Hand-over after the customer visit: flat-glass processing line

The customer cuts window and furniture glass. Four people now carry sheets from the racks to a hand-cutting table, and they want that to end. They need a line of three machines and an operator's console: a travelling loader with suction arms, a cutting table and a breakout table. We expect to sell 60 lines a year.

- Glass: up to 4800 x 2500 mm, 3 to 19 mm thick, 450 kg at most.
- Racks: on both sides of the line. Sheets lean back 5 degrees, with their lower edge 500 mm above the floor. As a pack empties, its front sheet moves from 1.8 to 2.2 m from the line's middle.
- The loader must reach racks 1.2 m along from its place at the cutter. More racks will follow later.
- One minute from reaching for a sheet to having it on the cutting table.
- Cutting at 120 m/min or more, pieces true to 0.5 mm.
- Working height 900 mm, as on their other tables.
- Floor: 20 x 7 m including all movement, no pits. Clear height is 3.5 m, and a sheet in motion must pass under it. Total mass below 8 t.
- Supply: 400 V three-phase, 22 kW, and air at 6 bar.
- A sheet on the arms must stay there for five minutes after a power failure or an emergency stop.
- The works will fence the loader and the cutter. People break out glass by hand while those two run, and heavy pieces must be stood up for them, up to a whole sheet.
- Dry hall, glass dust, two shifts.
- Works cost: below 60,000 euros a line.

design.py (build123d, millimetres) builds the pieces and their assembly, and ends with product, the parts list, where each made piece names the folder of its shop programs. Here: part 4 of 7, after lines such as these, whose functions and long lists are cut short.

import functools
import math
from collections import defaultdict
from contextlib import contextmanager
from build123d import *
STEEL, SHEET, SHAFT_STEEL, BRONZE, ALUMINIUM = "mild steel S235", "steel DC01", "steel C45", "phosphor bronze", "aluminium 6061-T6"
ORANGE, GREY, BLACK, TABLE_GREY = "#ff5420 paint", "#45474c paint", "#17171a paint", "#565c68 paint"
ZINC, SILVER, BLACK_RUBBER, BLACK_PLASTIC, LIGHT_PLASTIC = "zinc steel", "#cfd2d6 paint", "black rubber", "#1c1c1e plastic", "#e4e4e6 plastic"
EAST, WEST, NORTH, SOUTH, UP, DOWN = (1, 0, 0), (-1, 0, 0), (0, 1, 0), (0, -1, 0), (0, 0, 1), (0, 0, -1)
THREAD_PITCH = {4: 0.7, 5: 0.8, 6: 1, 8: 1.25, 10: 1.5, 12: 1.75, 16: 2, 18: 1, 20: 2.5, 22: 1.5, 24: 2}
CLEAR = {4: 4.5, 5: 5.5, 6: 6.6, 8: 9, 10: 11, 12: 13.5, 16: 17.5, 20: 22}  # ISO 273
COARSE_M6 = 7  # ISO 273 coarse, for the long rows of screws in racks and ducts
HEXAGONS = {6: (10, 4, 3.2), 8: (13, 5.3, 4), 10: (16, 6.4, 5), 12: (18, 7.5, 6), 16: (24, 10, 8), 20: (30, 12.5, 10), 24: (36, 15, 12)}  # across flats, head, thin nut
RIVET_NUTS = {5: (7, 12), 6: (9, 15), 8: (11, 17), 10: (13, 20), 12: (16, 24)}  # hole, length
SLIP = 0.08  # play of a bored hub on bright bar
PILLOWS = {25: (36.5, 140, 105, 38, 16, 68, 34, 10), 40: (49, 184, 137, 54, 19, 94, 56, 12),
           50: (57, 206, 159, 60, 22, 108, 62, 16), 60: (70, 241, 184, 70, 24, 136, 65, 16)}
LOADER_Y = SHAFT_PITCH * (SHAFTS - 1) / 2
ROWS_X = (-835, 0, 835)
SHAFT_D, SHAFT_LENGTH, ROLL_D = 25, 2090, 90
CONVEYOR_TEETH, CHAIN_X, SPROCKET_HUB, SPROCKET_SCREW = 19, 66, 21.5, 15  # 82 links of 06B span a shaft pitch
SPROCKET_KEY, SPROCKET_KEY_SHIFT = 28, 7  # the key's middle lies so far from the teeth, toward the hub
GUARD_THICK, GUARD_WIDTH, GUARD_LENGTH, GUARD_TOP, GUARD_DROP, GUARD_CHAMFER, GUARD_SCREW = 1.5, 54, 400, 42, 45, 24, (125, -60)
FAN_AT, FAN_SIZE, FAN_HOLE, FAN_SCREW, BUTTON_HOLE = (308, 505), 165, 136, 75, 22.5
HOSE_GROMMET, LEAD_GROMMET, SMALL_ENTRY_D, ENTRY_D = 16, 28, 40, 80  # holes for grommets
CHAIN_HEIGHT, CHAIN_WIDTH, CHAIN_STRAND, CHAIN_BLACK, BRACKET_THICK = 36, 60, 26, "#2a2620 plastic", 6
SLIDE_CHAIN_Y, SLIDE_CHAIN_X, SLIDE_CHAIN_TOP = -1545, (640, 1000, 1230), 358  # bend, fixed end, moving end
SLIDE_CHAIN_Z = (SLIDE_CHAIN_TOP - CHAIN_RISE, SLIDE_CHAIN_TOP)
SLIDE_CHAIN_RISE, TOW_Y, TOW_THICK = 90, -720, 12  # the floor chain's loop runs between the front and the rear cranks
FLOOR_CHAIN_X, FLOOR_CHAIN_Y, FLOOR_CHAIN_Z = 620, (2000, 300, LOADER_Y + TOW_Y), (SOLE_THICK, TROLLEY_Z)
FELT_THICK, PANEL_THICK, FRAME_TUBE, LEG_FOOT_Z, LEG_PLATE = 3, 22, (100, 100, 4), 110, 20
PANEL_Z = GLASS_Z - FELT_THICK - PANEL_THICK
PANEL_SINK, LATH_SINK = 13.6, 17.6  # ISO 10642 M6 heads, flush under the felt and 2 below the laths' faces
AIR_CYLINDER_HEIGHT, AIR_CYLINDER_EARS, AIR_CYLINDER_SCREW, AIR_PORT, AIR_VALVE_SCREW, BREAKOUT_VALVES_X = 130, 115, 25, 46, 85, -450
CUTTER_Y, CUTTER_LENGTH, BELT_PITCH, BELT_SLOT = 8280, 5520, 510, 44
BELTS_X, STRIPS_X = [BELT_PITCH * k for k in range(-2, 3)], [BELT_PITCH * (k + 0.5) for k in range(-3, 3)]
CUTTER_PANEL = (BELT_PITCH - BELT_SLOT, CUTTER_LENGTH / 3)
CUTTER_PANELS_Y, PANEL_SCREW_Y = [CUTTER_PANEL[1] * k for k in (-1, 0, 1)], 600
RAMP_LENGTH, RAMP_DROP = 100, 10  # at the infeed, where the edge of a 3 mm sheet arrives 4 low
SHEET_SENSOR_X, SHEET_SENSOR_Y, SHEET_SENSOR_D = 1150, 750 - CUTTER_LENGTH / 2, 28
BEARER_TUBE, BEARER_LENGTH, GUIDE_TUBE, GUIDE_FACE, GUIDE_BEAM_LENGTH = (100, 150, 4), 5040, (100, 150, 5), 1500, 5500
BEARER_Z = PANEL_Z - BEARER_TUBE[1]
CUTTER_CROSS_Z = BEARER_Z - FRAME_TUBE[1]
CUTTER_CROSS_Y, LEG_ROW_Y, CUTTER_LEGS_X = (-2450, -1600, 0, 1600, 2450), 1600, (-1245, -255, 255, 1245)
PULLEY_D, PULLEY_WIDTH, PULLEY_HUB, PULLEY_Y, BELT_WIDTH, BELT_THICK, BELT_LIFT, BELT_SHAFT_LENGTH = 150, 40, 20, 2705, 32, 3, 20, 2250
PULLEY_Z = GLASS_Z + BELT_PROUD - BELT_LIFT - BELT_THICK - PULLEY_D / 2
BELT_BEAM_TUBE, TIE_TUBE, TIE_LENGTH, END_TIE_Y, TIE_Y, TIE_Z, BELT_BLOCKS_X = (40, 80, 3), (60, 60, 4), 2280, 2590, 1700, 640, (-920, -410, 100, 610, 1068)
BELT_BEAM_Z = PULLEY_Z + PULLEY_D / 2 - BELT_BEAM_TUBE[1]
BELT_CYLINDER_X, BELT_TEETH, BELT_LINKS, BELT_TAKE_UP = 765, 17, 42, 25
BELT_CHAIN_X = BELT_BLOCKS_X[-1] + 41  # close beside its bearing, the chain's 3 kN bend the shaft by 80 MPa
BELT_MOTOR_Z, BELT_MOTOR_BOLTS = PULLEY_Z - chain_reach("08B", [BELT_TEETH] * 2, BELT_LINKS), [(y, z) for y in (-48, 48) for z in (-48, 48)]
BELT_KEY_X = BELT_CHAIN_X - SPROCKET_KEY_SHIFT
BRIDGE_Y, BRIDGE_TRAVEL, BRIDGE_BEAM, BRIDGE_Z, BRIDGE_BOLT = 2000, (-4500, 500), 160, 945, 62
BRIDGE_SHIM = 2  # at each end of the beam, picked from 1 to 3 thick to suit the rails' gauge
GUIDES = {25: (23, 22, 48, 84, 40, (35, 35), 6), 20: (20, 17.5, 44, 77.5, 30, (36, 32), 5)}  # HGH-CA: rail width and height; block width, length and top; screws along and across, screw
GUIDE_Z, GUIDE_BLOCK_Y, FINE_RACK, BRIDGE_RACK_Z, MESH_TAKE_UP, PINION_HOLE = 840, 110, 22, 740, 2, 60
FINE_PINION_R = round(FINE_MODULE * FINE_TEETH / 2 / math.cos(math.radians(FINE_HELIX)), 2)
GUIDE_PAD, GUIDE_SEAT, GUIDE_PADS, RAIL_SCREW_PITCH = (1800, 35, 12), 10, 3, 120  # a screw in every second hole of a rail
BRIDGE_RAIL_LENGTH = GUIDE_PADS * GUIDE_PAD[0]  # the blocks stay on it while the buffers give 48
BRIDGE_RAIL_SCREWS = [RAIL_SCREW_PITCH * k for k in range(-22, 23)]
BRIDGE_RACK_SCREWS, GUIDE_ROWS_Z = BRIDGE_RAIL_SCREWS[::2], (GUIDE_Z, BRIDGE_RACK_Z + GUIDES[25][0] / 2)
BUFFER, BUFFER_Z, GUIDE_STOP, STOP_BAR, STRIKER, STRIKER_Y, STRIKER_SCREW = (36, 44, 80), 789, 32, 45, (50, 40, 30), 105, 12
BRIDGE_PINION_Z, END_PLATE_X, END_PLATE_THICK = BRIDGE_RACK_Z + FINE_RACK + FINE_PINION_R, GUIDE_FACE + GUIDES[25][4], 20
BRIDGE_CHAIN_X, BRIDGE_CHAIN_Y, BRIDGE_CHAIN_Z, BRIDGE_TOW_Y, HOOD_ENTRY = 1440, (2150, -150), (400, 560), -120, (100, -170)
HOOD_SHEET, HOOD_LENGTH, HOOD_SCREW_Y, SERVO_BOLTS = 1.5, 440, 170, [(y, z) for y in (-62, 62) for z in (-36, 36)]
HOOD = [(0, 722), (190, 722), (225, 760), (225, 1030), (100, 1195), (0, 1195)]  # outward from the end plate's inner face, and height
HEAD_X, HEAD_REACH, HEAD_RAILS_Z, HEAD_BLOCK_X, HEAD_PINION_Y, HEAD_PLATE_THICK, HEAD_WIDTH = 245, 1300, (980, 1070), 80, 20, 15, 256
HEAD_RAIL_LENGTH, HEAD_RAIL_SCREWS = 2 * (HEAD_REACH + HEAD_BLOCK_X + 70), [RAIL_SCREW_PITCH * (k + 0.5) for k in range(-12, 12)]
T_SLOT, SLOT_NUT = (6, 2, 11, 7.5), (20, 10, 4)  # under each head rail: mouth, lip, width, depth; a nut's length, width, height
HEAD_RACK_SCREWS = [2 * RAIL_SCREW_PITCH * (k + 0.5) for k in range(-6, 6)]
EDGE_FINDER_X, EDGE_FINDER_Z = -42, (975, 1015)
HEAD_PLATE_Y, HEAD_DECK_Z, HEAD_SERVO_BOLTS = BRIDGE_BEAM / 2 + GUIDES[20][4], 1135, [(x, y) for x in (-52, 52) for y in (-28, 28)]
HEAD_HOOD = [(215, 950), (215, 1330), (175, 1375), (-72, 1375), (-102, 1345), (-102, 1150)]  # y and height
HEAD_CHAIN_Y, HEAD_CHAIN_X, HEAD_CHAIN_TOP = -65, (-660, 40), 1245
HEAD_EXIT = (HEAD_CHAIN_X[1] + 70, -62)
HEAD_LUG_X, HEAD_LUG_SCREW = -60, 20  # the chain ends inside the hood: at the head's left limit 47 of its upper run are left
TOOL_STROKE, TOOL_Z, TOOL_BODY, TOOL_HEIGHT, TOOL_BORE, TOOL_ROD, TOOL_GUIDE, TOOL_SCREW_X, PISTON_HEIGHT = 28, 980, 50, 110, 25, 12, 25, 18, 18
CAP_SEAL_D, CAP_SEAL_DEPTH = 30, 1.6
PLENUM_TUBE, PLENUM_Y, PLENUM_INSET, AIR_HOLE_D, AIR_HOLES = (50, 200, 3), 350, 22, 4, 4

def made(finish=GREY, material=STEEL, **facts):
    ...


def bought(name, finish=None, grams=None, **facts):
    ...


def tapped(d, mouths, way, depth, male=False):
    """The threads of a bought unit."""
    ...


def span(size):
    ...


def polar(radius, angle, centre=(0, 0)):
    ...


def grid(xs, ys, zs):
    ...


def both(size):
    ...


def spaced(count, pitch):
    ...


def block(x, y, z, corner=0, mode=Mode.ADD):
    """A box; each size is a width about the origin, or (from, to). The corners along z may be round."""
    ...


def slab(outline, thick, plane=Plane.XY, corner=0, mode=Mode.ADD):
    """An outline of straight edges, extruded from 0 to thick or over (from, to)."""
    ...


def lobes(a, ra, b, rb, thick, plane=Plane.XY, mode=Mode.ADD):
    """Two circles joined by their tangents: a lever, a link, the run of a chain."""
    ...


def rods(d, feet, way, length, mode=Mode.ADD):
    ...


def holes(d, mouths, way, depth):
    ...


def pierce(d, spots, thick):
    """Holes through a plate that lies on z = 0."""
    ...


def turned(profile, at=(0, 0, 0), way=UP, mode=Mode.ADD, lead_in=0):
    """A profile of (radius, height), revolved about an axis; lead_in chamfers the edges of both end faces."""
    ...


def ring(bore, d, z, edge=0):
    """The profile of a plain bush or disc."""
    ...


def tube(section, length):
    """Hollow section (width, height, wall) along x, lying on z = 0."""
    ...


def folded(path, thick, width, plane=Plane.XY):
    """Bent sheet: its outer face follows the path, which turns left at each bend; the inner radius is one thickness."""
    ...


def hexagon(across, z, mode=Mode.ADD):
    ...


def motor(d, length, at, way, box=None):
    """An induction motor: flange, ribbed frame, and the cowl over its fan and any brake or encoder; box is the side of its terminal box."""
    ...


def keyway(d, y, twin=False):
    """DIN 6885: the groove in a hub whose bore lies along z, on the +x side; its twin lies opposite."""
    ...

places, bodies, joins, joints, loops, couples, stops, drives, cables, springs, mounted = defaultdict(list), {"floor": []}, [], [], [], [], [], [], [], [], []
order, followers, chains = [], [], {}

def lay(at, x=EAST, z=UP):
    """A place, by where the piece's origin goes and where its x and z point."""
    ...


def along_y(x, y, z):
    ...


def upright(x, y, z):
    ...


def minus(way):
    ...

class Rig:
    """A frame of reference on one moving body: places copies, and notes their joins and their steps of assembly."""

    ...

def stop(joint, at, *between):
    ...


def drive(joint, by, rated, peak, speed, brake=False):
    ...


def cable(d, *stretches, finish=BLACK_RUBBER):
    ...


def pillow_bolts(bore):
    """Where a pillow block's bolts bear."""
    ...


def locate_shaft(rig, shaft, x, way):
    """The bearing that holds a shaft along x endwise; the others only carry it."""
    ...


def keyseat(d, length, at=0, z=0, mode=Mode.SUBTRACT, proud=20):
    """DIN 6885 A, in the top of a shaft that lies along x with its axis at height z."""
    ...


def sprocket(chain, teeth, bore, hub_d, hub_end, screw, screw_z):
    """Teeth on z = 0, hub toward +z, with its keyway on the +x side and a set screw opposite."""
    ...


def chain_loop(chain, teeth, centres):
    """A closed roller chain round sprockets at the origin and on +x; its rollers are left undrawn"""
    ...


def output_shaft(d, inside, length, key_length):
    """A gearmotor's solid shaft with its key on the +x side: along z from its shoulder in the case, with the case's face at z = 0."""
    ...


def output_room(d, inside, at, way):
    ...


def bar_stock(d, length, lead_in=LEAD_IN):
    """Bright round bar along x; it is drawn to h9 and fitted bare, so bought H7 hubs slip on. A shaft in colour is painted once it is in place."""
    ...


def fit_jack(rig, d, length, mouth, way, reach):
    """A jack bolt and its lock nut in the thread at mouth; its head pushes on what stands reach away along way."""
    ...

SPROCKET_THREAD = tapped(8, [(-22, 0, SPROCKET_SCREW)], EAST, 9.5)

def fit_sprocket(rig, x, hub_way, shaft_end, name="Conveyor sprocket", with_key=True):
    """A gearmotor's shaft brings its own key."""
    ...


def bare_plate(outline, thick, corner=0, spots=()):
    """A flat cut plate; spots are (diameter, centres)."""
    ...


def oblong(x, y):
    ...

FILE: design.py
def fit_chain(fixed, moving, way, bend, *climb):
    """Screws an energy chain's two ends down, and gives the way through it."""
    for rig, seat in (fixed, moving):
        rig.put("Chain end", lay(seat, minus(way)), UP, 20)
        rig.screws("Cap screw M6x10", [Vector(seat) + Vector(0, 0, 4)])
    (first, low), (second, high) = fixed, moving
    out, rise = Vector(way), Vector(UP) * CHAIN_HEIGHT / 2
    ways = []
    for across in (-CHAIN_STRAND / 2, CHAIN_STRAND / 2, 0):
        shift = out.cross(Vector(UP)) * across + rise
        start, end = Vector(low) + shift, Vector(high) + shift
        r = (Vector(second.point(climb[0] if climb else high)).Z - Vector(first.point(low)).Z) / 2
        turn = start + out * bend
        lower = [start + out * bend * k / 3 for k in range(3)]
        loop = [turn + out * r * math.sin(math.radians(a)) + Vector(UP) * r * (1 - math.cos(math.radians(a))) for a in (0, 45, 90, 135, 180)]
        upper = [*(Vector(at) + shift for at in climb), end + out * 60, end]
        ways.append(first.through(*lower, *loop) + second.through(*upper))
    for strand in ways[:2]:
        cable(CHAIN_STRAND, strand, finish=CHAIN_BLACK)
    return ways[2]


def lay_floor_chain(trolley):
    floor, (bend, fixed, moving), (low, high) = Rig("floor"), FLOOR_CHAIN_Y, FLOOR_CHAIN_Z
    mounted.append(floor.put("Chain anchor", (FLOOR_CHAIN_X, fixed + 30, 0), SOUTH))
    chains["travel"] = fit_chain((floor, (FLOOR_CHAIN_X, fixed + 30, low)), (trolley, (FLOOR_CHAIN_X, moving - LOADER_Y, high)), NORTH, bend - fixed - 30)


def lay_slide_chains(trolley, carriage):
    (bend, fixed, moving), (low, high) = SLIDE_CHAIN_X, SLIDE_CHAIN_Z
    for end, turn in (("front", Rot(0, 0, 0)), ("rear", Rot(0, 0, 180))):
        chains[end] = fit_chain((trolley.on(at=turn), (fixed - 30, SLIDE_CHAIN_Y, low)), (carriage.on(at=turn), (moving - 30, SLIDE_CHAIN_Y, high + SLIDE_CHAIN_RISE)),
                                WEST, fixed - 30 - bend, (ROWS_X[2] + 50, SLIDE_CHAIN_Y, high))


# ================================================================ parts of both tables
def cut_tube(section, length, top=(), bottom=()):
    """A length of hollow section; top and bottom are (diameter, places along it) of holes in those walls."""
    with BuildPart() as member:
        tube(section, length)
        for d, xs in top:
            holes(d, grid(xs, [0], [section[1]]), DOWN, section[2])
        for d, xs in bottom:
            holes(d, grid(xs, [0], [0]), UP, section[2])
    return member.part


NUT_M6, NUT_M8, NUT_M10 = (RIVET_NUTS[d][0] for d in (6, 8, 10))  # holes for rivet nuts


def either_side(middles, reach):
    return [middle + step for middle in middles for step in both(reach)]


@made(TABLE_GREY, threads=tapped(20, [(0, 0, 0)], UP, LEG_PLATE))
def make_leg_plate():
    return bare_plate(oblong(FRAME_TUBE[0] - 2, FRAME_TUBE[1] - 2), LEG_PLATE, 6, [(20, [(0, 0)])])


FOOT_STEM = (30, 150)


@bought("levelling foot M20, 80 across, with anchor hole", ZINC, 620, threads=tapped(20, [(0, 0, FOOT_STEM[0])], UP, FOOT_STEM[1] - FOOT_STEM[0], True))
def make_levelling_foot():
    with BuildPart() as foot:
        turned([(0, 0), (40, 0), (40, 6), (16, 18), (10, 18), (10, FOOT_STEM[1]), (0, FOOT_STEM[1])])
        hexagon(24, (18, FOOT_STEM[0]))
        pierce(CLEAR[10], [(29, 0)], 18)
    return foot.part


def weld_legs(rig, name, spots, beam):
    legs = rig.put_all(name, [upright(x - FRAME_TUBE[1] / 2, y, 0) for x, y in spots], DOWN, weld=beam)
    for leg, (x, y) in zip(legs, spots):
        rig.put("Leg plate", (x, y, LEG_FOOT_Z), DOWN, weld=leg)
    return legs


def fit_feet(rig, spots, under=LEG_FOOT_Z):
    for x, y in spots:
        with rig.group(f"foot {len(places['Levelling foot']) + 1}", DOWN, 70):
            mounted.append(rig.put("Levelling foot", (x, y, 0)))
            rig.screws("Thin nut M20", [(x, y, under - HEXAGONS[20][2])])


AIR_CYLINDER = "guided air cylinder 80 x 20 with end switches"
AIR_PLATE_HOLES = [(*polar(AIR_CYLINDER_SCREW, 90 * k), AIR_CYLINDER_HEIGHT) for k in range(4)]

@bought(AIR_CYLINDER, "aluminium", 4400)
def make_air_cylinder():
    top = AIR_CYLINDER_HEIGHT - 20
    with BuildPart() as body:
        block(202, 2 * AIR_PORT, (0, top), corner=5)
        block(2 * AIR_CYLINDER_EARS + 24, 50, (0, 10), corner=5)
        holes(25.05, grid((-78, 0, 78), [0], [top]), DOWN, 95)
        holes(80.05, [(0, 0, top - 95)], UP, 20 + BELT_LIFT)
        pierce(CLEAR[8], grid(both(AIR_CYLINDER_EARS), [0], [0]), 10)
    return body.part


@bought(AIR_CYLINDER, "steel", 3200, threads=tapped(8, AIR_PLATE_HOLES, DOWN, 16))
def make_air_cylinder_plate():
    with BuildPart() as plate:
        block(198, 80, (AIR_CYLINDER_HEIGHT - 20, AIR_CYLINDER_HEIGHT), corner=5)
        rods(25, grid((-78, 0, 78), [0], [AIR_CYLINDER_HEIGHT - 20]), DOWN, 90)
        rods(80, [(0, 0, AIR_CYLINDER_HEIGHT - 110)], UP, 15)
        holes(8, AIR_PLATE_HOLES, DOWN, 16)
    return plate.part


@bought("valve island, four 5/2 valves with filter regulator, 6 bar, 24 V 8 W", "#8a9098 plastic", 1400)
def make_air_valves():
    with BuildPart() as island:
        block(2 * AIR_VALVE_SCREW + 16, 70, (0, 6), corner=4)
        block(150, 70, (6, 30), corner=4)
        for x in spaced(4, 24):
            block((x - 32, x - 12), 64, (30, 75), corner=2)
        rods(40, [(52, 0, 30)], UP, 60)
        pierce(CLEAR[6], grid(both(AIR_VALVE_SCREW), [0], [0]), 6)
    return island.part


@bought("safety dump valve 3/2, two channels, with soft start and hand shut-off, 6 bar, 24 V 4 W", "#f2c81c plastic", 1200)
def make_dump_valve():
    """Ahead of a table's valve island: without current it shuts off the works air and vents the table"""
    with BuildPart() as valve:
        block(2 * AIR_VALVE_SCREW + 16, 70, (0, 6), corner=4)
        block(130, 70, (6, 50), corner=4)
        for x in both(22):
            block((x - 15, x + 15), 36, (50, 85), corner=4)
        pierce(CLEAR[6], grid(both(AIR_VALVE_SCREW), [0], [0]), 6)
    return valve.part


def fit_air_valves(rig, at, way, beam, name="Air valves"):
    seat = rig.on(at=Pos(*at))
    seat.rivet_nuts(6, grid(both(AIR_VALVE_SCREW), [0], [0]), UP, beam)
    seat.put(name, way=way)
    seat.screws("Cap screw M6x20", grid(both(AIR_VALVE_SCREW), [0], [6]))


def fit_air_cylinder(rig, moving, at, beam, way=UP):
    rig.on(at=at).rivet_nuts(8, grid(both(AIR_CYLINDER_EARS), [0], [0]), UP, beam)
    unit = rig.step([rig.place("Air cylinder", at), moving.place("Air cylinder plate", at)], way)
    rig.on(at=at).screws("Cap screw M8x25", grid(both(AIR_CYLINDER_EARS), [0], [10]))
    return unit


def countersunk(spots, sink, thick):
    """M6 clearance holes through a board on z = 0, with a 90 degree sink that wide on top."""
    r = CLEAR[6] / 2
    for at in spots:
        turned([(0, 0), (r, 0), (r, thick + r - sink / 2), (sink / 2, thick), (0, thick)], (*at, 0), mode=Mode.SUBTRACT)


def table_panel(x, y, screws=(), air=()):
    with BuildPart() as panel:
        block(x, y, (0, PANEL_THICK))
        countersunk(screws, PANEL_SINK, PANEL_THICK)
        if air:
            pierce(AIR_HOLE_D, air, PANEL_THICK)
    return panel.part


MDF, FELT = "#e6dfc0 paint", "#38383c felt"


# ================================================================ cutting table
@made(TABLE_GREY)
def make_cutter_cross_member():
    return cut_tube(FRAME_TUBE, 2 * GUIDE_FACE - 4)


@made(TABLE_GREY)
def make_cutter_leg():
    return cut_tube(FRAME_TUBE, (LEG_FOOT_Z + LEG_PLATE, CUTTER_CROSS_Z))


@made(TABLE_GREY)
def make_cutter_bearer():
    return cut_tube(BEARER_TUBE, BEARER_LENGTH, top=[(NUT_M6, either_side(CUTTER_PANELS_Y, PANEL_SCREW_Y))])


@made(TABLE_GREY)
def make_cylinder_beam():
    return cut_tube(FRAME_TUBE, 2 * CUTTER_LEGS_X[-1] + FRAME_TUBE[0], top=[(NUT_M8, either_side(both(BELT_CYLINDER_X), AIR_CYLINDER_EARS)), (NUT_M6, both(AIR_VALVE_SCREW))])


BRIDGE_STOP_Y = (BRIDGE_TRAVEL[1] - BRIDGE_TRAVEL[0] + STRIKER[0]) / 2 + STRIKER_Y + BUFFER[2]
GUIDE_BEAM_FACE, BUFFER_X = GUIDE_FACE - GUIDE_SEAT, (GUIDE_FACE + END_PLATE_X) / 2


@made(TABLE_GREY)
def make_guide_beam():
    """Pads and stops are welded to its -y face, which is pierced where the pads' taps come through."""
    with BuildPart() as beam:
        tube(GUIDE_TUBE, GUIDE_BEAM_LENGTH)
        holes(10, grid(BRIDGE_RAIL_SCREWS, [-GUIDE_TUBE[0] / 2], [z - BEARER_Z for z in GUIDE_ROWS_Z]), NORTH, GUIDE_TUBE[2])
    return beam.part


@made(TABLE_GREY)
def make_guide_pad():
    """The seat of a rail or rack, and the shoulder under it. All twelve are milled and tapped from one datum on the welded frame"""
    length, width, thick = GUIDE_PAD
    with BuildPart() as pad:
        block(length, width, (0, thick))
        block(length, (-GUIDES[25][0] / 2, width), (GUIDE_SEAT, thick), mode=Mode.SUBTRACT)
        pierce(6, grid(spaced(length // RAIL_SCREW_PITCH, RAIL_SCREW_PITCH), [0], [0]), thick)
    return pad.part


@made(MDF, "MDF")
def make_cutter_panel():
    return table_panel(CUTTER_PANEL[1], CUTTER_PANEL[0], [(x, 0) for x in both(PANEL_SCREW_Y)])


SHEET_SENSOR_INSET = STRIPS_X[-1] - SHEET_SENSOR_X


@made(MDF, "MDF")
def make_entry_panel():
    """The first panel of a strip, with the ramp and a sensor's hole for either hand."""
    start = -CUTTER_PANEL[1] / 2
    with BuildPart() as panel:
        add(make_cutter_panel())
        slab([(start, PANEL_THICK - RAMP_DROP), (start + RAMP_LENGTH, PANEL_THICK), (start, PANEL_THICK)], span(CUTTER_PANEL[0]), Plane.XZ, mode=Mode.SUBTRACT)
        pierce(BUTTON_HOLE, [(SHEET_SENSOR_Y - CUTTER_PANELS_Y[0], y) for y in both(SHEET_SENSOR_INSET)], PANEL_THICK)
    return panel.part


def felt_strip(sensor=None):
    """As it is glued down, over the ramp."""
    start, end = both(CUTTER_LENGTH / 2)
    under = [(start, -RAMP_DROP), (start + RAMP_LENGTH, 0), (end, 0)]
    with BuildPart() as felt:
        slab([*under, *((x, z + FELT_THICK) for x, z in reversed(under))], span(CUTTER_PANEL[0]), Plane.XZ)
        if sensor:
            pierce(SHEET_SENSOR_D + 2, [(SHEET_SENSOR_Y, sensor)], FELT_THICK)
    return felt.part


@bought("table felt 466 x 3, sold by the metre", FELT, 2300, material="felt")
def make_cutter_felt():
    return felt_strip()


@bought("table felt 466 x 3, sold by the metre, punched for the left sensor", FELT, 2300, material="felt")
def make_left_felt():
    return felt_strip(-SHEET_SENSOR_INSET)


@bought("table felt 466 x 3, sold by the metre, punched for the right sensor", FELT, 2300, material="felt")
def make_right_felt():
    return felt_strip(SHEET_SENSOR_INSET)


@bought("photoelectric glass sensor M22 with flat bezel and plug, 24 V", "nickel", 60, threads=tapped(22, [(0, 0, 0)], DOWN, 32, True))
def make_sheet_sensor():
    """It lies 1 below the felt's face. The pair sees the sheet's edge pass, and the belts' encoder counts on from there."""
    with BuildPart() as sensor:
        turned([(0, -42), (6, -42), (6, -32), (11, -32), (11, 0), (SHEET_SENSOR_D / 2, 0), (SHEET_SENSOR_D / 2 - 1, 2), (7, 2), (7, 1), (0, 1)])
    return sensor.part


@made(TABLE_GREY)
def make_belt_beam():
    return cut_tube(BELT_BEAM_TUBE, 2 * END_TIE_Y + TIE_TUBE[0])


END_TIE_Z, SHELF_TOP = BELT_BEAM_Z - TIE_TUBE[1], PULLEY_Z - PILLOWS[SHAFT_D][0]
BELT_JACK_Z = SHELF_TOP + 10.5


@made(TABLE_GREY)
def make_end_tie():
    """The jack bolts that tension the belts stand in its +y face."""
    with BuildPart() as tie:
        tube(TIE_TUBE, TIE_LENGTH)
        holes(NUT_M10, grid(BELT_BLOCKS_X, [TIE_TUBE[0] / 2], [BELT_JACK_Z - END_TIE_Z]), SOUTH, TIE_TUBE[2])
    return tie.part


@made(TABLE_GREY)
def make_lift_tie():
    screws = either_side(both(BELT_CYLINDER_X), AIR_CYLINDER_SCREW)
    return cut_tube(TIE_TUBE, TIE_LENGTH, top=[(15, screws)], bottom=[(CLEAR[8], screws)])


@made(TABLE_GREY)
def make_belt_hanger():
    return bare_plate(oblong(50, (TIE_Z + TIE_TUBE[1], BELT_BEAM_Z + 35)), 6)


SHELF_THICK, SHELF_WIDTH, SHELF_REACH, SHELF_GUSSET = 12, 50, PULLEY_Y - END_TIE_Y - TIE_TUBE[0] / 2, 8


@made(TABLE_GREY)
def make_bearing_shelf():
    with BuildPart() as shelf:
        block((-SHELF_REACH, 72 + BELT_TAKE_UP), SHELF_WIDTH, (0, SHELF_THICK))
        for x, _, _ in pillow_bolts(SHAFT_D):
            lobes((x, 0), 6, (x + BELT_TAKE_UP, 0), 6, SHELF_THICK, mode=Mode.SUBTRACT)
    return shelf.part


@made(TABLE_GREY)
def make_shelf_gusset():
    """Under the shelf that takes the chain's pull; it reaches round under the tie"""
    top, face, back = SHELF_TOP - SHELF_THICK, -SHELF_REACH, -SHELF_REACH - TIE_TUBE[0]
    return bare_plate([(50, top), (face, top), (face, END_TIE_Z), (back, END_TIE_Z), (back, END_TIE_Z - 15), (face, END_TIE_Z - 45), (50, top - 10)], SHELF_GUSSET)


BELT_PLATE_HALF, BELT_PLATE_THICK, BELT_GUARD_SCREWS = 65, 10, (0, 150)
BELT_GUARD_X, BELT_GUARD_TOP = BELT_CHAIN_X - 12.5, PANEL_Z - BELT_LIFT - 3 - BELT_MOTOR_Z


@made(TABLE_GREY)
def make_belt_motor_plate():
    """x is measured from the motor's shaft toward the table, y is the height above it. It is the outer wall of the chain's guard too."""
    tie, top, half = PULLEY_Y - END_TIE_Y, BELT_BEAM_Z - BELT_MOTOR_Z, BELT_PLATE_HALF
    with BuildPart() as plate:
        slab([(-half, -half), (half, -half), (tie + 30, top - 70), (tie + 30, top), (half, BELT_GUARD_TOP), (-half, BELT_GUARD_TOP)], BELT_PLATE_THICK, corner=5)
        pierce(40, [(0, 0)], BELT_PLATE_THICK)
        pierce(CLEAR[8], BELT_MOTOR_BOLTS, BELT_PLATE_THICK)
        blind_thread(5, grid([-half], BELT_GUARD_SCREWS, [BELT_PLATE_THICK / 2]), EAST, 10)
    return plate.part


@made(BLACK, SHEET)
def make_belt_guard():
    """Round the belts' chain, up to the table's top; y and z are measured from the motor's shaft."""
    half, plate, shaft = BELT_PLATE_HALF + GUARD_THICK, TIE_LENGTH / 2, PULLEY_Z - BELT_MOTOR_Z
    with BuildPart() as guard:
        folded([(plate - 1, half), (BELT_GUARD_X, half), (BELT_GUARD_X, -half), (plate + BELT_PLATE_THICK + 3, -half)], GUARD_THICK, (-BELT_PLATE_HALF, BELT_GUARD_TOP))
        lobes((0, shaft), 25, (0, shaft + 100), 25, (BELT_GUARD_X, BELT_GUARD_X + GUARD_THICK), Plane.YZ, Mode.SUBTRACT)
        holes(CLEAR[5], grid([plate + BELT_PLATE_THICK / 2], [-half], BELT_GUARD_SCREWS), NORTH, GUARD_THICK)
    return guard.part


@made(BLACK, SHEET)
def make_belt_guard_floor():
    return bare_plate(oblong((BELT_GUARD_X, TIE_LENGTH / 2 - 1), 2 * (BELT_PLATE_HALF + GUARD_THICK)), GUARD_THICK, 2 * GUARD_THICK)


BELT_MOTOR = "worm gear motor 400 V 1.1 kW 25:1 with encoder"


@bought(BELT_MOTOR, BLACK, 22000, threads=tapped(8, [(*at, 0) for at in BELT_MOTOR_BOLTS], UP, 16))
def make_belt_gearmotor():
    with BuildPart() as unit:
        block(130, (-75, 65), (0, 110), corner=12)
        motor(150, 240, (20, -75, 65), SOUTH, EAST)
        output_room(SHAFT_D, 40, (0, 0, 0), DOWN)
        pierce(8, BELT_MOTOR_BOLTS, 16)
    return unit.part


@bought(BELT_MOTOR, "steel", 500)
def make_belt_output():
    return output_shaft(SHAFT_D, 40, 50, 36)


@bought(f"sprocket 08B-1, {BELT_TEETH} teeth, bore 25", "blackened steel", threads=SPROCKET_THREAD)
def make_belt_sprocket():
    return sprocket("08B", BELT_TEETH, SHAFT_D, 44, SPROCKET_HUB, 8, SPROCKET_SCREW)


@bought(f"roller chain 08B-1, {BELT_LINKS} links", "blackened steel", 360)
def make_belt_chain():
    return chain_loop("08B", [BELT_TEETH] * 2, PULLEY_Z - BELT_MOTOR_Z)


@made("steel", SHAFT_STEEL)
def make_belt_shaft():
    with BuildPart() as shaft:
        bar_stock(SHAFT_D, BELT_SHAFT_LENGTH)
        keyseat(SHAFT_D, SPROCKET_KEY, BELT_KEY_X)
    return shaft.part


@made("aluminium", ALUMINIUM)
def make_belt_pulley():
    bore, r, half, groove = (SHAFT_D + SLIP) / 2, PULLEY_D / 2, PULLEY_WIDTH / 2, BELT_WIDTH / 2 + 0.5
    with BuildPart() as pulley:
        turned([(bore, -half), (r + 2, -half), (r + 2, -groove), (r, -groove), (r, groove), (r + 2, groove), (r + 2, half), (25, half), (25, half + PULLEY_HUB), (bore, half + PULLEY_HUB)], lead_in=0.8)
        holes(8, [(0, 0, half + PULLEY_HUB / 2)], WEST, 25)
    return pulley.part


@bought("polyurethane conveyor belt 32 x 3 with polyester plies, 16 N/mm at 1%, 11.3 m, spliced in place", "#6c6e74 rubber", 1300)
def make_table_belt():
    """Stretched by 1%, to 510 N, it passes 450 N on its pulley at a friction of 0.3; the heaviest sheet asks 275 N."""
    with BuildPart() as belt:
        lobes((-PULLEY_Y, 0), PULLEY_D / 2 + BELT_THICK, (PULLEY_Y, 0), PULLEY_D / 2 + BELT_THICK, span(BELT_WIDTH))
        lobes((-PULLEY_Y, 0), PULLEY_D / 2, (PULLEY_Y, 0), PULLEY_D / 2, span(BELT_WIDTH), mode=Mode.SUBTRACT)
    return belt.part


def fit_belts(table, lift):
    """Five belts on a frame that four air cylinders raise."""
    cylinders = [fit_air_cylinder(table, lift, Pos(x, y, TIE_Z - AIR_CYLINDER_HEIGHT), "Cylinder beam", (0, y / TIE_Y, 0)) for x in both(BELT_CYLINDER_X) for y in both(TIE_Y)]
    lift.screws("Cap screw M8x16", grid(either_side(both(BELT_CYLINDER_X), AIR_CYLINDER_SCREW), both(TIE_Y), [TIE_Z + TIE_TUBE[2]]))
    fit_air_valves(table, (0, TIE_Y, TIE_Z - AIR_CYLINDER_HEIGHT), NORTH, "Cylinder beam")
    fit_air_valves(table, (0, -TIE_Y, TIE_Z - AIR_CYLINDER_HEIGHT), SOUTH, "Cylinder beam", "Dump valve")
    table.joint("belt lift", "slide", lift, (0, 0, TIE_Z), UP, (0, BELT_LIFT))
    for end in (0, BELT_LIFT):
        stop("belt lift", end, *cylinders[0])
    drive("belt lift", cylinders[0], 10800, 12000, 50)  # the four cylinders together, at 6 bar; one is named
    pulleys = {}
    for end, name in ((-1, "belts"), (1, "belt idler")):
        line = lift.on(at=Pos(0, end * PULLEY_Y, PULLEY_Z))
        shaft = line.on(name)
        for x in BELT_BLOCKS_X if end > 0 else ():
            mouth = (x, END_TIE_Y + TIE_TUBE[0] / 2, BELT_JACK_Z)
            lift.rivet_nuts(10, [mouth], NORTH, "End tie")
            fit_jack(lift, 10, 50, mouth, NORTH, SHELF_REACH - PILLOWS[SHAFT_D][1] / 2)
        with line.group(name):
            shaft.put("Belt shaft", lay((0, 0, 0), EAST, DOWN))
            for x in sorted([*BELTS_X, *BELT_BLOCKS_X], key=abs):
                way, reach = WEST if x < 0 else EAST, BELT_SHAFT_LENGTH / 2 + 50 - abs(x)
                if x == BELT_BLOCKS_X[2]:
                    locate_shaft(line, shaft, x, way)
                elif x in BELT_BLOCKS_X:
                    line.put("Small pillow block", along_y(x, 0, 0), way, reach)
                else:
                    hub = shaft.on(at=lay((x, 0, 0), DOWN, WEST))
                    pulleys[end] = hub.put("Belt pulley", way=(0, 0, -way[0]), travel=reach)
                    hub.screws("Set screw M8x12", [(-SHAFT_D / 2 - 12, 0, (PULLEY_WIDTH + PULLEY_HUB) / 2)], WEST)
            if end < 0:
                wheel = fit_sprocket(shaft, BELT_CHAIN_X, WEST, BELT_SHAFT_LENGTH / 2, "Belt sprocket")
        seats = [(x, y, z) for x in BELT_BLOCKS_X for y, _, z in pillow_bolts(SHAFT_D)]
        line.screws("Bolt M10x45", seats)
        line.screws("Lock nut M10", [(x, y, SHELF_TOP - SHELF_THICK - PULLEY_Z) for x, y, _ in seats], DOWN)
        line.joint(name, "hinge", shaft, (0, 0, 0), WEST)
    belts = lift.put_all("Table belt", [lay((x, 0, PULLEY_Z), NORTH, EAST) for x in BELTS_X], "wound")
    couples.append({"follows": "belt idler", "drive": "belts", "between": [pulleys[1], pulleys[-1]], "belt": belts[-1]})
    axis = lift.on(at=Pos(0, -PULLEY_Y, BELT_MOTOR_Z))
    output, face = axis.on("belt motor"), TIE_LENGTH / 2 + BELT_PLATE_THICK
    gearmotor = axis.step([axis.place("Belt gearmotor", lay((face, 0, 0), NORTH, EAST)), output.place("Belt output", lay((face, 0, 0), DOWN, WEST))], EAST, 80)
    axis.screws("Cap screw M8x20", [(face - BELT_PLATE_THICK, y, z) for y, z in BELT_MOTOR_BOLTS], WEST)
    pinion = fit_sprocket(output, BELT_CHAIN_X, EAST, face - 50, "Belt sprocket", with_key=False)
    chain = axis.put("Belt chain", lay((BELT_CHAIN_X, 0, 0), UP, EAST), "wound")
    with axis.group("belt guard", DOWN, 300):
        axis.put("Belt guard floor", (0, 0, -BELT_PLATE_HALF - GUARD_THICK), DOWN, weld=axis.put("Belt guard"))
    axis.screws("Button screw M5x8", grid([face - BELT_PLATE_THICK / 2], [-BELT_PLATE_HALF - GUARD_THICK], BELT_GUARD_SCREWS), SOUTH)
    axis.joint("belt motor", "hinge", output, (face, 0, 0), WEST)
    couples.append({"follows": "belt motor", "drive": "belts", "between": [pinion, wheel], "belt": chain})
    drive("belts", gearmotor, 140, 220, 335)  # the heaviest sheet drags on the beams with 103 N m


def weld_belt_frame(lift, ties):
    with lift.group("belt frame"):
        beams = lift.put_all("Belt beam", [along_y(x, 0, BELT_BEAM_Z) for x in BELTS_X])
        for end in (-1, 1):
            tie = lift.put("End tie", (0, end * END_TIE_Y, BELT_BEAM_Z - TIE_TUBE[1]), DOWN, weld=beams)
            shelves = lift.put_all("Bearing shelf", [lay((x, end * PULLEY_Y, SHELF_TOP - SHELF_THICK), (0, end, 0)) for x in BELT_BLOCKS_X], (0, end, 0), weld=tie)
            if end < 0:
                lift.put("Shelf gusset", lay((BELT_BLOCKS_X[-1] + SHELF_WIDTH / 2 - 2, -PULLEY_Y, 0), SOUTH, WEST), (0, -1, -1), weld=[tie, shelves[-1]])
                lift.put("Belt motor plate", lay((TIE_LENGTH / 2, -PULLEY_Y, BELT_MOTOR_Z), NORTH, EAST), EAST, weld=tie)
    for tie, y in zip(ties, both(TIE_Y)):
        for x, beam in zip(BELTS_X, beams):
            lift.put("Belt hanger", lay((x + BELT_BEAM_TUBE[0] / 2, y, 0), NORTH, EAST), weld=[tie, beam])


# ---------------------------------------------------------------- bridge and head
def guide_rail(size, length, screws):
    width, height, *_, screw = GUIDES[size]
    with BuildPart() as rail:
        block(length, width, (0, height))
        for side in both(width / 2):
            block(length, (side - 2, side + 2), (0.35 * height, 0.7 * height), mode=Mode.SUBTRACT)
        pierce(CLEAR[screw], grid(screws, [0], [0]), height)
        holes(2 * screw - 1, grid(screws, [0], [height]), DOWN, screw + 3)
    return rail.part


def block_screws(size):
    along, across = GUIDES[size][5]
    return grid(both(along / 2), both(across / 2), [GUIDES[size][4]])


def guide_block(size):
    width, height, across, length, top, _, screw = GUIDES[size]
    with BuildPart() as runner:
        block(length, across, (5, top), corner=2)
        block(length, width + 0.06, (0, height + 0.03), mode=Mode.SUBTRACT)
        for side in both(width / 2):
            block(length, (side - 1.9, side + 1.9), (0.35 * height + 0.03, 0.7 * height - 0.03))
        holes(screw, block_screws(size), DOWN, 9)
    return runner.part


@bought("linear ball guide HG25", "steel")
def make_bridge_rail():
    return guide_rail(25, BRIDGE_RAIL_LENGTH, BRIDGE_RAIL_SCREWS)


@bought("linear ball guide HG25", "steel", 510, threads=tapped(6, block_screws(25), DOWN, 9))
def make_bridge_block():
    return guide_block(25)


@bought("linear ball guide HG20", "steel")
def make_head_rail():
    return guide_rail(20, HEAD_RAIL_LENGTH, HEAD_RAIL_SCREWS)


@bought("sliding nut M5 for T-slot 6, 20 x 10 x 4", ZINC, threads=tapped(5, [(0, 0, 0)], DOWN, SLOT_NUT[2]))
def make_slot_nut():
    """It slides along the bridge beam to its hole in the rail, whatever the error of the pitch"""
    length, width, height = SLOT_NUT
    with BuildPart() as nut:
        block(length, width, (-height, 0), corner=1)
        holes(5, [(0, 0, 0)], DOWN, height)
    return nut.part


@bought("linear ball guide HG20", "steel", 300, threads=tapped(5, block_screws(20), DOWN, 9))
def make_head_block():
    return guide_block(20)


@made(TABLE_GREY)
def make_guide_stop():
    """Welded to a guide beam; it carries a buffer."""
    with BuildPart() as post:
        block((0, GUIDE_STOP), STOP_BAR, (0, STOP_BAR))
        holes(CLEAR[10], [(0, 0, BUFFER_X - GUIDE_BEAM_FACE)], EAST, GUIDE_STOP)
    return post.part


@made("aluminium", ALUMINIUM)
def make_buffer_spacer():
    """Between a bridge end plate and the head's buffer"""
    with BuildPart() as spacer:
        block((0, GUIDE_STOP), 40, 40)
        holes(CLEAR[10], [(0, 0, 0)], EAST, GUIDE_STOP)
    return spacer.part


@bought("cellular polyurethane buffer 36 x 44 x 80 on a plate with thread M10, 300 J", BLACK_RUBBER, 180, threads=tapped(10, [(0, 0, 0)], UP, 16))
def make_end_buffer():
    """Two of them take the bridge's 530 J at full speed"""
    with BuildPart() as buffer:
        block(BUFFER[0], BUFFER[1], (0, BUFFER[2]), corner=5)
        pierce(10, [(0, 0)], 16)
    return buffer.part


@made("blackened steel")
def make_striker():
    """On a bridge end plate, between rack and rail, where it meets a buffer"""
    return bare_plate(oblong(*STRIKER[:2]), STRIKER[2], spots=[(10, [(x, 0) for x in both(STRIKER_SCREW)])])


def fine_rack(length, screws, screw_y=0):
    """Teeth toward +y, where its pitch line lies at half its size; they and the pinion's are left undrawn"""
    with BuildPart() as rack:
        block(length, (-FINE_RACK / 2, FINE_RACK / 2 - 0.2), (0, 24))
        pierce(COARSE_M6, grid(screws, [screw_y], [0]), 24)
        holes(11, grid(screws, [screw_y], [24]), DOWN, 24 - RACK_SCREW_SEAT)
    return rack.part


def fine_pinion():
    with BuildPart() as pinion:
        turned([(8, -12), (FINE_PINION_R, -12), (FINE_PINION_R, 12), (16, 12), (16, 27), (8, 27)])
        holes(6, [(0, 0, 19.5)], WEST, 16)
        keyway(16, (-12, 27))
    return pinion.part


BRIDGE_RACK, HEAD_RACK = "helical rack and pinion set, module 2, 24 teeth, 5.4 m", "helical rack and pinion set, module 2, 24 teeth, 2.8 m"
PINION_THREAD, RACK_SCREW_SEAT = tapped(6, [(-16, 0, 19.5)], EAST, 8), 12.5


@bought(BRIDGE_RACK, "steel")
def make_bridge_rack():
    return fine_rack(BRIDGE_RAIL_LENGTH, BRIDGE_RACK_SCREWS, GUIDE_ROWS_Z[1] - BRIDGE_RACK_Z - FINE_RACK / 2)


@bought(BRIDGE_RACK, "steel", threads=PINION_THREAD)
def make_bridge_pinion():
    return fine_pinion()


@bought(HEAD_RACK, "steel")
def make_head_rack():
    return fine_rack(2 * HEAD_REACH + 200, HEAD_RACK_SCREWS)


@bought(HEAD_RACK, "steel", threads=PINION_THREAD)
def make_head_pinion():
    return fine_pinion()


BRIDGE_SERVO = "servo motor 400 V 1.5 kW 3000 rpm, flange 130, spring-applied brake, absolute encoder, with right-angle planetary reducer 3:1 on a slotted flange"
HEAD_SERVO = "servo motor 400 V 0.75 kW 3000 rpm, flange 80, spring-applied brake, absolute encoder, with planetary reducer 3:1 on a slotted flange"


def mesh_slots(d, bolts):
    """In a reducer's flange; the pinion's backlash is set by them."""
    for x, y in bolts:
        lobes((x, y - MESH_TAKE_UP), CLEAR[d] / 2, (x, y + MESH_TAKE_UP), CLEAR[d] / 2, 10, mode=Mode.SUBTRACT)


@bought(BRIDGE_SERVO, BLACK, 12000)
def make_bridge_servo():
    with BuildPart() as unit:
        block(146, 96, (0, 10), corner=6)
        block(96, 96, (10, 128), corner=8)
        rods(90, [(0, 48, 78)], NORTH, 40)
        block(130, (88, 250), (13, 143), corner=4)
        rods(90, [(0, 250, 78)], NORTH, 70)
        output_room(16, 30, (0, 0, 0), DOWN)
        mesh_slots(8, SERVO_BOLTS)
    return unit.part


@bought(BRIDGE_SERVO, "steel")
def make_bridge_output():
    return output_shaft(16, 30, END_PLATE_X + END_PLATE_THICK - GUIDE_FACE - 2, 32)


@bought(HEAD_SERVO, BLACK, 5400)
def make_head_servo():
    with BuildPart() as unit:
        block(124, 80, (0, 10), corner=6)
        rods(80, [(0, 0, 10)], UP, 60)
        block(80, 80, (70, 185), corner=8)
        rods(66, [(0, 0, 185)], UP, 35)
        output_room(16, 30, (0, 0, 0), DOWN)
        mesh_slots(6, HEAD_SERVO_BOLTS)
    return unit.part


@bought(HEAD_SERVO, "steel")
def make_head_output():
    return output_shaft(16, 30, HEAD_DECK_Z + HEAD_PLATE_THICK - BRIDGE_Z - BRIDGE_BEAM - 2, 32)


def bridge_section():
    """Outline and hollow of the extrusion, as (y, z) about its middle: three flutes in front, two T-slots behind, and solid corners for the end screws."""
    half, (mouth, lip, width, depth) = BRIDGE_BEAM / 2, T_SLOT
    flank = [(half, mouth / 2), (half - lip, mouth / 2), (half - lip, width / 2), (half - depth, width / 2)]
    slots = [(y, z - BRIDGE_MIDDLE + side * dz) for z in HEAD_RAILS_Z for side in (-1, 1) for y, dz in flank[::-side]]
    flutes = [point for z in (50, 20, -50) for point in ((-half, z + 4), (3 - half, z + 2), (3 - half, z - 2), (-half, z - 4))]
    outline = [(-half + 4, -half), (half - 4, -half), (half, 4 - half), *slots, (half, half - 4), (half - 4, half), (4 - half, half), (-half, half - 4), *flutes, (-half, 4 - half)]
    hollow = [(a * x, b * y) for a, b, turn in ((1, 1, 1), (-1, 1, -1), (-1, -1, 1), (1, -1, -1)) for x, y in ((half - 8, 32), (32, half - 8))[::turn]]
    return outline, hollow


HEAD_RACK_Y = HEAD_PINION_Y + FINE_PINION_R + FINE_RACK / 2
BRIDGE_MIDDLE, BRIDGE_END = BRIDGE_Z + BRIDGE_BEAM / 2, END_PLATE_X - BRIDGE_SHIM
HEAD_BUFFER_Y = HEAD_PLATE_Y + HEAD_PLATE_THICK - 3
BRIDGE_WAY_Z = BRIDGE_MIDDLE + 45  # the cables pass inside the beam


def blind_thread(d, mouths, way, depth):
    """A tapped hole, with the core hole that runs on under it."""
    core, bottom = (d - THREAD_PITCH[d]) / 2, depth + 3 * THREAD_PITCH[d]
    for at in mouths:
        turned([(0, 0), (d / 2, 0), (d / 2, depth), (core, depth), (core, bottom), (0, bottom + 0.6 * core)], at, way, Mode.SUBTRACT)


@made("#c4c8d0 paint", "aluminium 6063-T6")
def make_bridge_beam():
    outline, hollow = bridge_section()
    half = BRIDGE_BEAM / 2
    with BuildPart() as beam:
        slab(outline, span(2 * BRIDGE_END), Plane.YZ)
        slab(hollow, span(2 * BRIDGE_END), Plane.YZ, mode=Mode.SUBTRACT)
        for way in (EAST, WEST):
            blind_thread(10, grid([-way[0] * BRIDGE_END], both(BRIDGE_BOLT), both(BRIDGE_BOLT)), way, 24)
        holes(20, [(*HEAD_EXIT, half)], DOWN, 60)  # the head's cables leave the beam here
        blind_thread(6, grid(HEAD_RACK_SCREWS, [HEAD_RACK_Y], [half]) + [(HEAD_CHAIN_X[1] - 30, HEAD_CHAIN_Y, half)], DOWN, 15)
    return beam.part


@made(ZINC, SHEET)
def make_bridge_shim():
    spots = [(CLEAR[10], grid(both(BRIDGE_BOLT), both(BRIDGE_BOLT), [0])), (44, [(0, BRIDGE_WAY_Z - BRIDGE_MIDDLE)])]
    return bare_plate(oblong(BRIDGE_BEAM - 2, BRIDGE_BEAM - 2), BRIDGE_SHIM, 6, spots)


@made(ORANGE, ALUMINIUM)
def make_bridge_end_plate():
    low, high = HOOD[0][1] + HOOD_SHEET, HOOD[-1][1] - HOOD_SHEET
    blocks = [(y + k, GUIDE_Z + j) for y in both(GUIDE_BLOCK_Y) for k, j, _ in block_screws(25)]
    with BuildPart() as plate:
        block(HOOD_LENGTH - 2 * HOOD_SHEET - 1, (low, high), (0, END_PLATE_THICK))
        pierce(CLEAR[6], blocks, END_PLATE_THICK)
        pierce(CLEAR[10], grid(both(BRIDGE_BOLT), either_side([BRIDGE_MIDDLE], BRIDGE_BOLT), [0]), END_PLATE_THICK)
        pierce(8, [(y, BRIDGE_PINION_Z + z) for y, z in SERVO_BOLTS], END_PLATE_THICK)
        pierce(PINION_HOLE, [(0, BRIDGE_PINION_Z)], END_PLATE_THICK)
        pierce(CLEAR[10], grid(either_side(both(STRIKER_Y), STRIKER_SCREW), [BUFFER_Z], [0]) + grid(both(HEAD_BUFFER_Y), [BRIDGE_MIDDLE], [0]), END_PLATE_THICK)
        pierce(44, [(0, BRIDGE_WAY_Z)], END_PLATE_THICK)
        for z, way in ((low, NORTH), (high, SOUTH)):
            blind_thread(5, grid(both(HOOD_SCREW_Y), [z], [END_PLATE_THICK / 2]), way, 12)
    return plate.part


@made(ORANGE, SHEET)
def make_bridge_hood():
    with BuildPart() as hood:
        folded(HOOD, HOOD_SHEET, HOOD_LENGTH - 2 * HOOD_SHEET)
        holes(CLEAR[5], grid([END_PLATE_THICK / 2], [HOOD[0][1]], both(HOOD_SCREW_Y)), NORTH, HOOD[-1][1] - HOOD[0][1])
        holes(SMALL_ENTRY_D, [(HOOD_ENTRY[0], HOOD[0][1], -HOOD_ENTRY[1])], NORTH, HOOD_SHEET)
    return hood.part


@made(ORANGE, SHEET)
def make_bridge_hood_end():
    return bare_plate(HOOD, HOOD_SHEET, 2 * HOOD_SHEET)


@made(ORANGE)
def make_bridge_tow():
    """Welded under the right hood; the chain's end lies on its foot."""
    web, foot = END_PLATE_X + 40, BRIDGE_CHAIN_Z[1] - BRACKET_THICK
    with BuildPart() as tow:
        folded([(BRIDGE_CHAIN_X - 35, foot), (web, foot), (web, HOOD[0][1])], BRACKET_THICK, 60, Plane.XZ)
        holes(6, [(BRIDGE_CHAIN_X, 0, foot)], UP, BRACKET_THICK)
    return tow.part


@made(TABLE_GREY)
def make_bridge_chain_tray():
    return bare_plate(oblong((BRIDGE_CHAIN_Y[1] - 60, CUTTER_CROSS_Y[-1] + 50), (-40, 60)), 6, 5, [(6, [(BRIDGE_CHAIN_Y[1], 0)])])


@made(TABLE_GREY)
def make_bridge_tray_hanger():
    return bare_plate(oblong(60, (BRIDGE_CHAIN_Z[0], CUTTER_CROSS_Z)), 6)


@made("aluminium", ALUMINIUM)
def make_head_plate():
    blocks = [(x + j, z + k) for x in both(HEAD_BLOCK_X) for z in HEAD_RAILS_Z for j, k, _ in block_screws(20)]
    with BuildPart() as plate:
        block(HEAD_WIDTH - 2 * HOOD_SHEET, (BRIDGE_Z, HEAD_DECK_Z), (0, HEAD_PLATE_THICK))
        pierce(CLEAR[5], blocks, HEAD_PLATE_THICK)
        pierce(6, grid(both(TOOL_SCREW_X), [TOOL_Z + TOOL_HEIGHT / 2], [0]), HEAD_PLATE_THICK)
        pierce(5, grid([-EDGE_FINDER_X], EDGE_FINDER_Z, [0]), HEAD_PLATE_THICK)
        blind_thread(6, grid((-100, 0, 100), [HEAD_DECK_Z], [HEAD_PLATE_THICK / 2]), SOUTH, 14)
    return plate.part


HEAD_HOOD_SCREWS, HEAD_UNIT_X, HEAD_UNIT_Y, HEAD_DECK_FRONT = (10, 100), 92, 45, HEAD_PINION_Y - 44


@made("aluminium", ALUMINIUM)
def make_head_deck():
    half = HEAD_WIDTH / 2 - HOOD_SHEET
    with BuildPart() as deck:
        block(2 * half, (HEAD_DECK_FRONT, HEAD_PLATE_Y + HEAD_PLATE_THICK), (0, HEAD_PLATE_THICK))
        pierce(PINION_HOLE, [(0, HEAD_PINION_Y)], HEAD_PLATE_THICK)
        pierce(6, [(x, HEAD_PINION_Y + y) for x, y in HEAD_SERVO_BOLTS], HEAD_PLATE_THICK)
        pierce(5, grid(both(HEAD_UNIT_X), either_side([HEAD_UNIT_Y], 34), [0]), HEAD_PLATE_THICK)
        blind_thread(6, grid(either_side([HEAD_LUG_X], HEAD_LUG_SCREW), [HEAD_DECK_FRONT], [HEAD_PLATE_THICK / 2]), NORTH, 12)
        pierce(CLEAR[6], grid((-100, 0, 100), [HEAD_PLATE_Y + HEAD_PLATE_THICK / 2], [0]), HEAD_PLATE_THICK)
        for way in (EAST, WEST):
            blind_thread(5, grid([-way[0] * half], HEAD_HOOD_SCREWS, [HEAD_PLATE_THICK / 2]), way, 12)
    return deck.part

@made(ORANGE, SHEET)
def make_head_hood():
    with BuildPart() as hood:
        folded(HEAD_HOOD, HOOD_SHEET, HEAD_WIDTH - 2 * HOOD_SHEET)
    return hood.part


@made(ORANGE, SHEET)
def make_head_hood_side():
    """It is cut away in front, where the energy chain runs in."""
    notch, window, lintel, skirt = HEAD_PLATE_Y - 2, HEAD_DECK_FRONT - 6, HEAD_CHAIN_TOP + CHAIN_HEIGHT + 9, BRIDGE_Z + BRIDGE_BEAM + 5
    outline = [*HEAD_HOOD[:-1], (HEAD_HOOD[-1][0], lintel), (window, lintel), (window, skirt),
               (HEAD_PINION_Y + 15, skirt), (HEAD_PINION_Y + 15, HEAD_DECK_Z - 3), (notch, HEAD_DECK_Z - 3), (notch, HEAD_HOOD[0][1])]
    return bare_plate(outline, HOOD_SHEET, 2 * HOOD_SHEET, [(CLEAR[5], [(y, HEAD_DECK_Z + HEAD_PLATE_THICK / 2) for y in HEAD_HOOD_SCREWS])])


@made(ORANGE)
def make_head_chain_lug():
    """Its web is screwed to the deck's front edge; the chain's end lies on top."""
    with BuildPart() as lug:
        folded([(HEAD_DECK_FRONT, HEAD_DECK_Z - 5), (HEAD_DECK_FRONT, HEAD_CHAIN_TOP), (HEAD_CHAIN_Y - CHAIN_WIDTH / 2, HEAD_CHAIN_TOP)], BRACKET_THICK, 64, Plane.YZ)
        holes(6, [(0, HEAD_CHAIN_Y, HEAD_CHAIN_TOP)], DOWN, BRACKET_THICK)
        holes(CLEAR[6], grid(both(HEAD_LUG_SCREW), [HEAD_DECK_FRONT], [HEAD_DECK_Z + HEAD_PLATE_THICK / 2]), SOUTH, BRACKET_THICK)
    return lug.part


@bought("laser edge sensor for glass, spot 0.1, with plug, 24 V 1 W", BLACK_PLASTIC, 90)
def make_edge_finder():
    """It looks down beside the tool. The head scans three points of the sheet's edges, and the computer turns and shifts the pattern to them"""
    with BuildPart() as sensor:
        block(20, (EDGE_FINDER_Z[0] - 20, EDGE_FINDER_Z[1] + 10), (0, 30), corner=3)
        holes(12, [(0, EDGE_FINDER_Z[0] - 20, 18)], NORTH, 2)
        pierce(CLEAR[5], grid([0], EDGE_FINDER_Z, [0]), 30)
    return sensor.part


def tool_screws(z):
    return grid(both(TOOL_SCREW_X), both(TOOL_SCREW_X), [z])


@made("aluminium", ALUMINIUM)
def make_tool_cylinder():
    with BuildPart() as body:
        block(TOOL_BODY, TOOL_BODY, (0, TOOL_HEIGHT))
        pierce(TOOL_ROD, [(0, 0)], TOOL_HEIGHT)
        holes(TOOL_BORE, [(0, 0, TOOL_GUIDE)], UP, TOOL_HEIGHT)
        turned([(0, -TOOL_LEAD_IN), (TOOL_BORE / 2, -TOOL_LEAD_IN), (TOOL_BORE / 2 + TOOL_LEAD_IN, 0), (0, 0)], (0, 0, TOOL_HEIGHT - CAP_SEAL_DEPTH), mode=Mode.SUBTRACT)
        holes(CAP_SEAL_D, [(0, 0, TOOL_HEIGHT)], DOWN, CAP_SEAL_DEPTH)
        holes(CLEAR[6], grid(both(TOOL_SCREW_X), [-TOOL_BODY / 2], [TOOL_HEIGHT / 2]), NORTH, TOOL_BODY)
        holes(3, [(0, TOOL_BODY / 2, TOOL_GUIDE + 6)], SOUTH, TOOL_BODY / 2)  # vents the spring's room
        blind_thread(5, tool_screws(TOOL_HEIGHT), DOWN, 12)
    return body.part


@made("aluminium", ALUMINIUM)
def make_tool_cap():
    return bare_plate(oblong(TOOL_BODY, TOOL_BODY), 10, spots=[(CLEAR[5], tool_screws(0)), (10, [(0, 0)])])


SEAL_Z, SEAL_ROOT, TOOL_LEAD_IN = TOOL_HEIGHT - PISTON_HEIGHT / 2, 21.7, 0.5


@made("steel", "stainless steel 303")
def make_tool_piston():
    """Rod, stop collar and piston in one; the collar meets the cylinder's floor at the end of the stroke."""
    rod, piston, under = (TOOL_ROD - 0.04) / 2, (TOOL_BORE - 0.06) / 2, TOOL_HEIGHT - PISTON_HEIGHT
    with BuildPart() as plunger:
        turned([(0, -5), (rod, -5), (rod, TOOL_GUIDE + TOOL_STROKE), (7.5, TOOL_GUIDE + TOOL_STROKE), (7.5, under), (piston, under), (piston, SEAL_Z - 1.4),
                (SEAL_ROOT / 2, SEAL_Z - 1.4), (SEAL_ROOT / 2, SEAL_Z + 1.4), (piston, SEAL_Z + 1.4), (piston, TOOL_HEIGHT), (0, TOOL_HEIGHT)], lead_in=0.5)
        blind_thread(6, [(0, 0, -5)], UP, 12)
    return plunger.part


def o_ring(bore, cord=2):
    with BuildPart() as seal:
        Torus((bore + cord) / 2, cord / 2)
    return seal.part


@bought("ORING 21x2", BLACK_RUBBER)
def make_piston_seal():
    return o_ring(21)


@bought("ORING 26x2", BLACK_RUBBER)
def make_cap_seal():
    return o_ring(26)


TOOL_SPRING = dict(wire=1.4, outer=21, active_coils=14, free_length=115, fitted_length=TOOL_HEIGHT - PISTON_HEIGHT - TOOL_GUIDE)


@made("steel", "spring steel")
def make_tool_spring():
    with BuildPart() as spring:
        turned(ring(TOOL_SPRING["outer"] - 2 * TOOL_SPRING["wire"], TOOL_SPRING["outer"], (0, TOOL_SPRING["fitted_length"])))
    return spring.part


SWIVEL = "cutter swivel castor on ball bearings with carbide scoring wheel 5.6 x 1.08, 145 deg"


@bought(SWIVEL, "brass", 60, threads=tapped(6, [(0, 0, 0)], UP, 10, True))
def make_swivel_case():
    with BuildPart() as case:
        turned([(0, 10), (3, 10), (3, 0), (11, 0), (11, -24), (3.02, -24), (3.02, -16), (6, -16), (6, -6), (0, -6)])
    return case.part


@bought(SWIVEL, "steel", 20)
def make_scoring_wheel():
    with BuildPart() as fork:
        turned([(0, -6.05), (5.95, -6.05), (5.95, -15.95), (3, -15.95), (3, -26), (6, -26), (6, -32), (0, -32)])
        slab([(-5, -32), (5, -32), (5, -42), (0, -42)], span(5), Plane.XZ)
        turned([(0, -0.54), (2.6, -0.54), (2.8, 0), (2.6, 0.54), (0, 0.54)], (2, 0, -42.2), NORTH)
    return fork.part


@bought("proportional pressure valve 0 to 6 bar, 24 V 4 W", LIGHT_PLASTIC, 300)
def make_tool_valve():
    with BuildPart() as valve:
        block(40, 84, (0, 6), corner=4)
        block(40, 50, (6, 95), corner=4)
        pierce(CLEAR[5], grid([0], both(34), [0]), 6)
    return valve.part


@bought("cutting oil tank 0.25 l with drip valve", "#d8d0a0 plastic", 300)
def make_oil_tank():
    with BuildPart() as tank:
        block(40, 84, (0, 6), corner=4)
        turned([(0, 6), (24, 6), (24, 140), (14, 150), (14, 165), (0, 165)])
        pierce(CLEAR[5], grid([0], both(34), [0]), 6)
    return tank.part


def fit_servo(rig, name, kind, at, pinion_z, seats, screw, way):
    """A servo with its reducer, and the pinion on its shaft; the flange lies on z = 0 of at."""
    flange = rig.on(at=at)
    output = flange.on(name)
    with flange.group(name, UP, 80):
        servo = flange.step([flange.place(f"{kind} servo"), output.place(f"{kind} output", lay((0, 0, 0), EAST, DOWN))])
        hub = output.on(at=Pos(0, 0, pinion_z))
        pinion = hub.put(f"{kind} pinion", way=DOWN, travel=50)
        hub.screws("Set screw M6x8", [(-16, 0, 19.5)], WEST)
    flange.screws(screw, [(x, y, 10) for x, y in seats])
    flange.joint(name, "hinge", output, (0, 0, 0), way)
    return servo, pinion
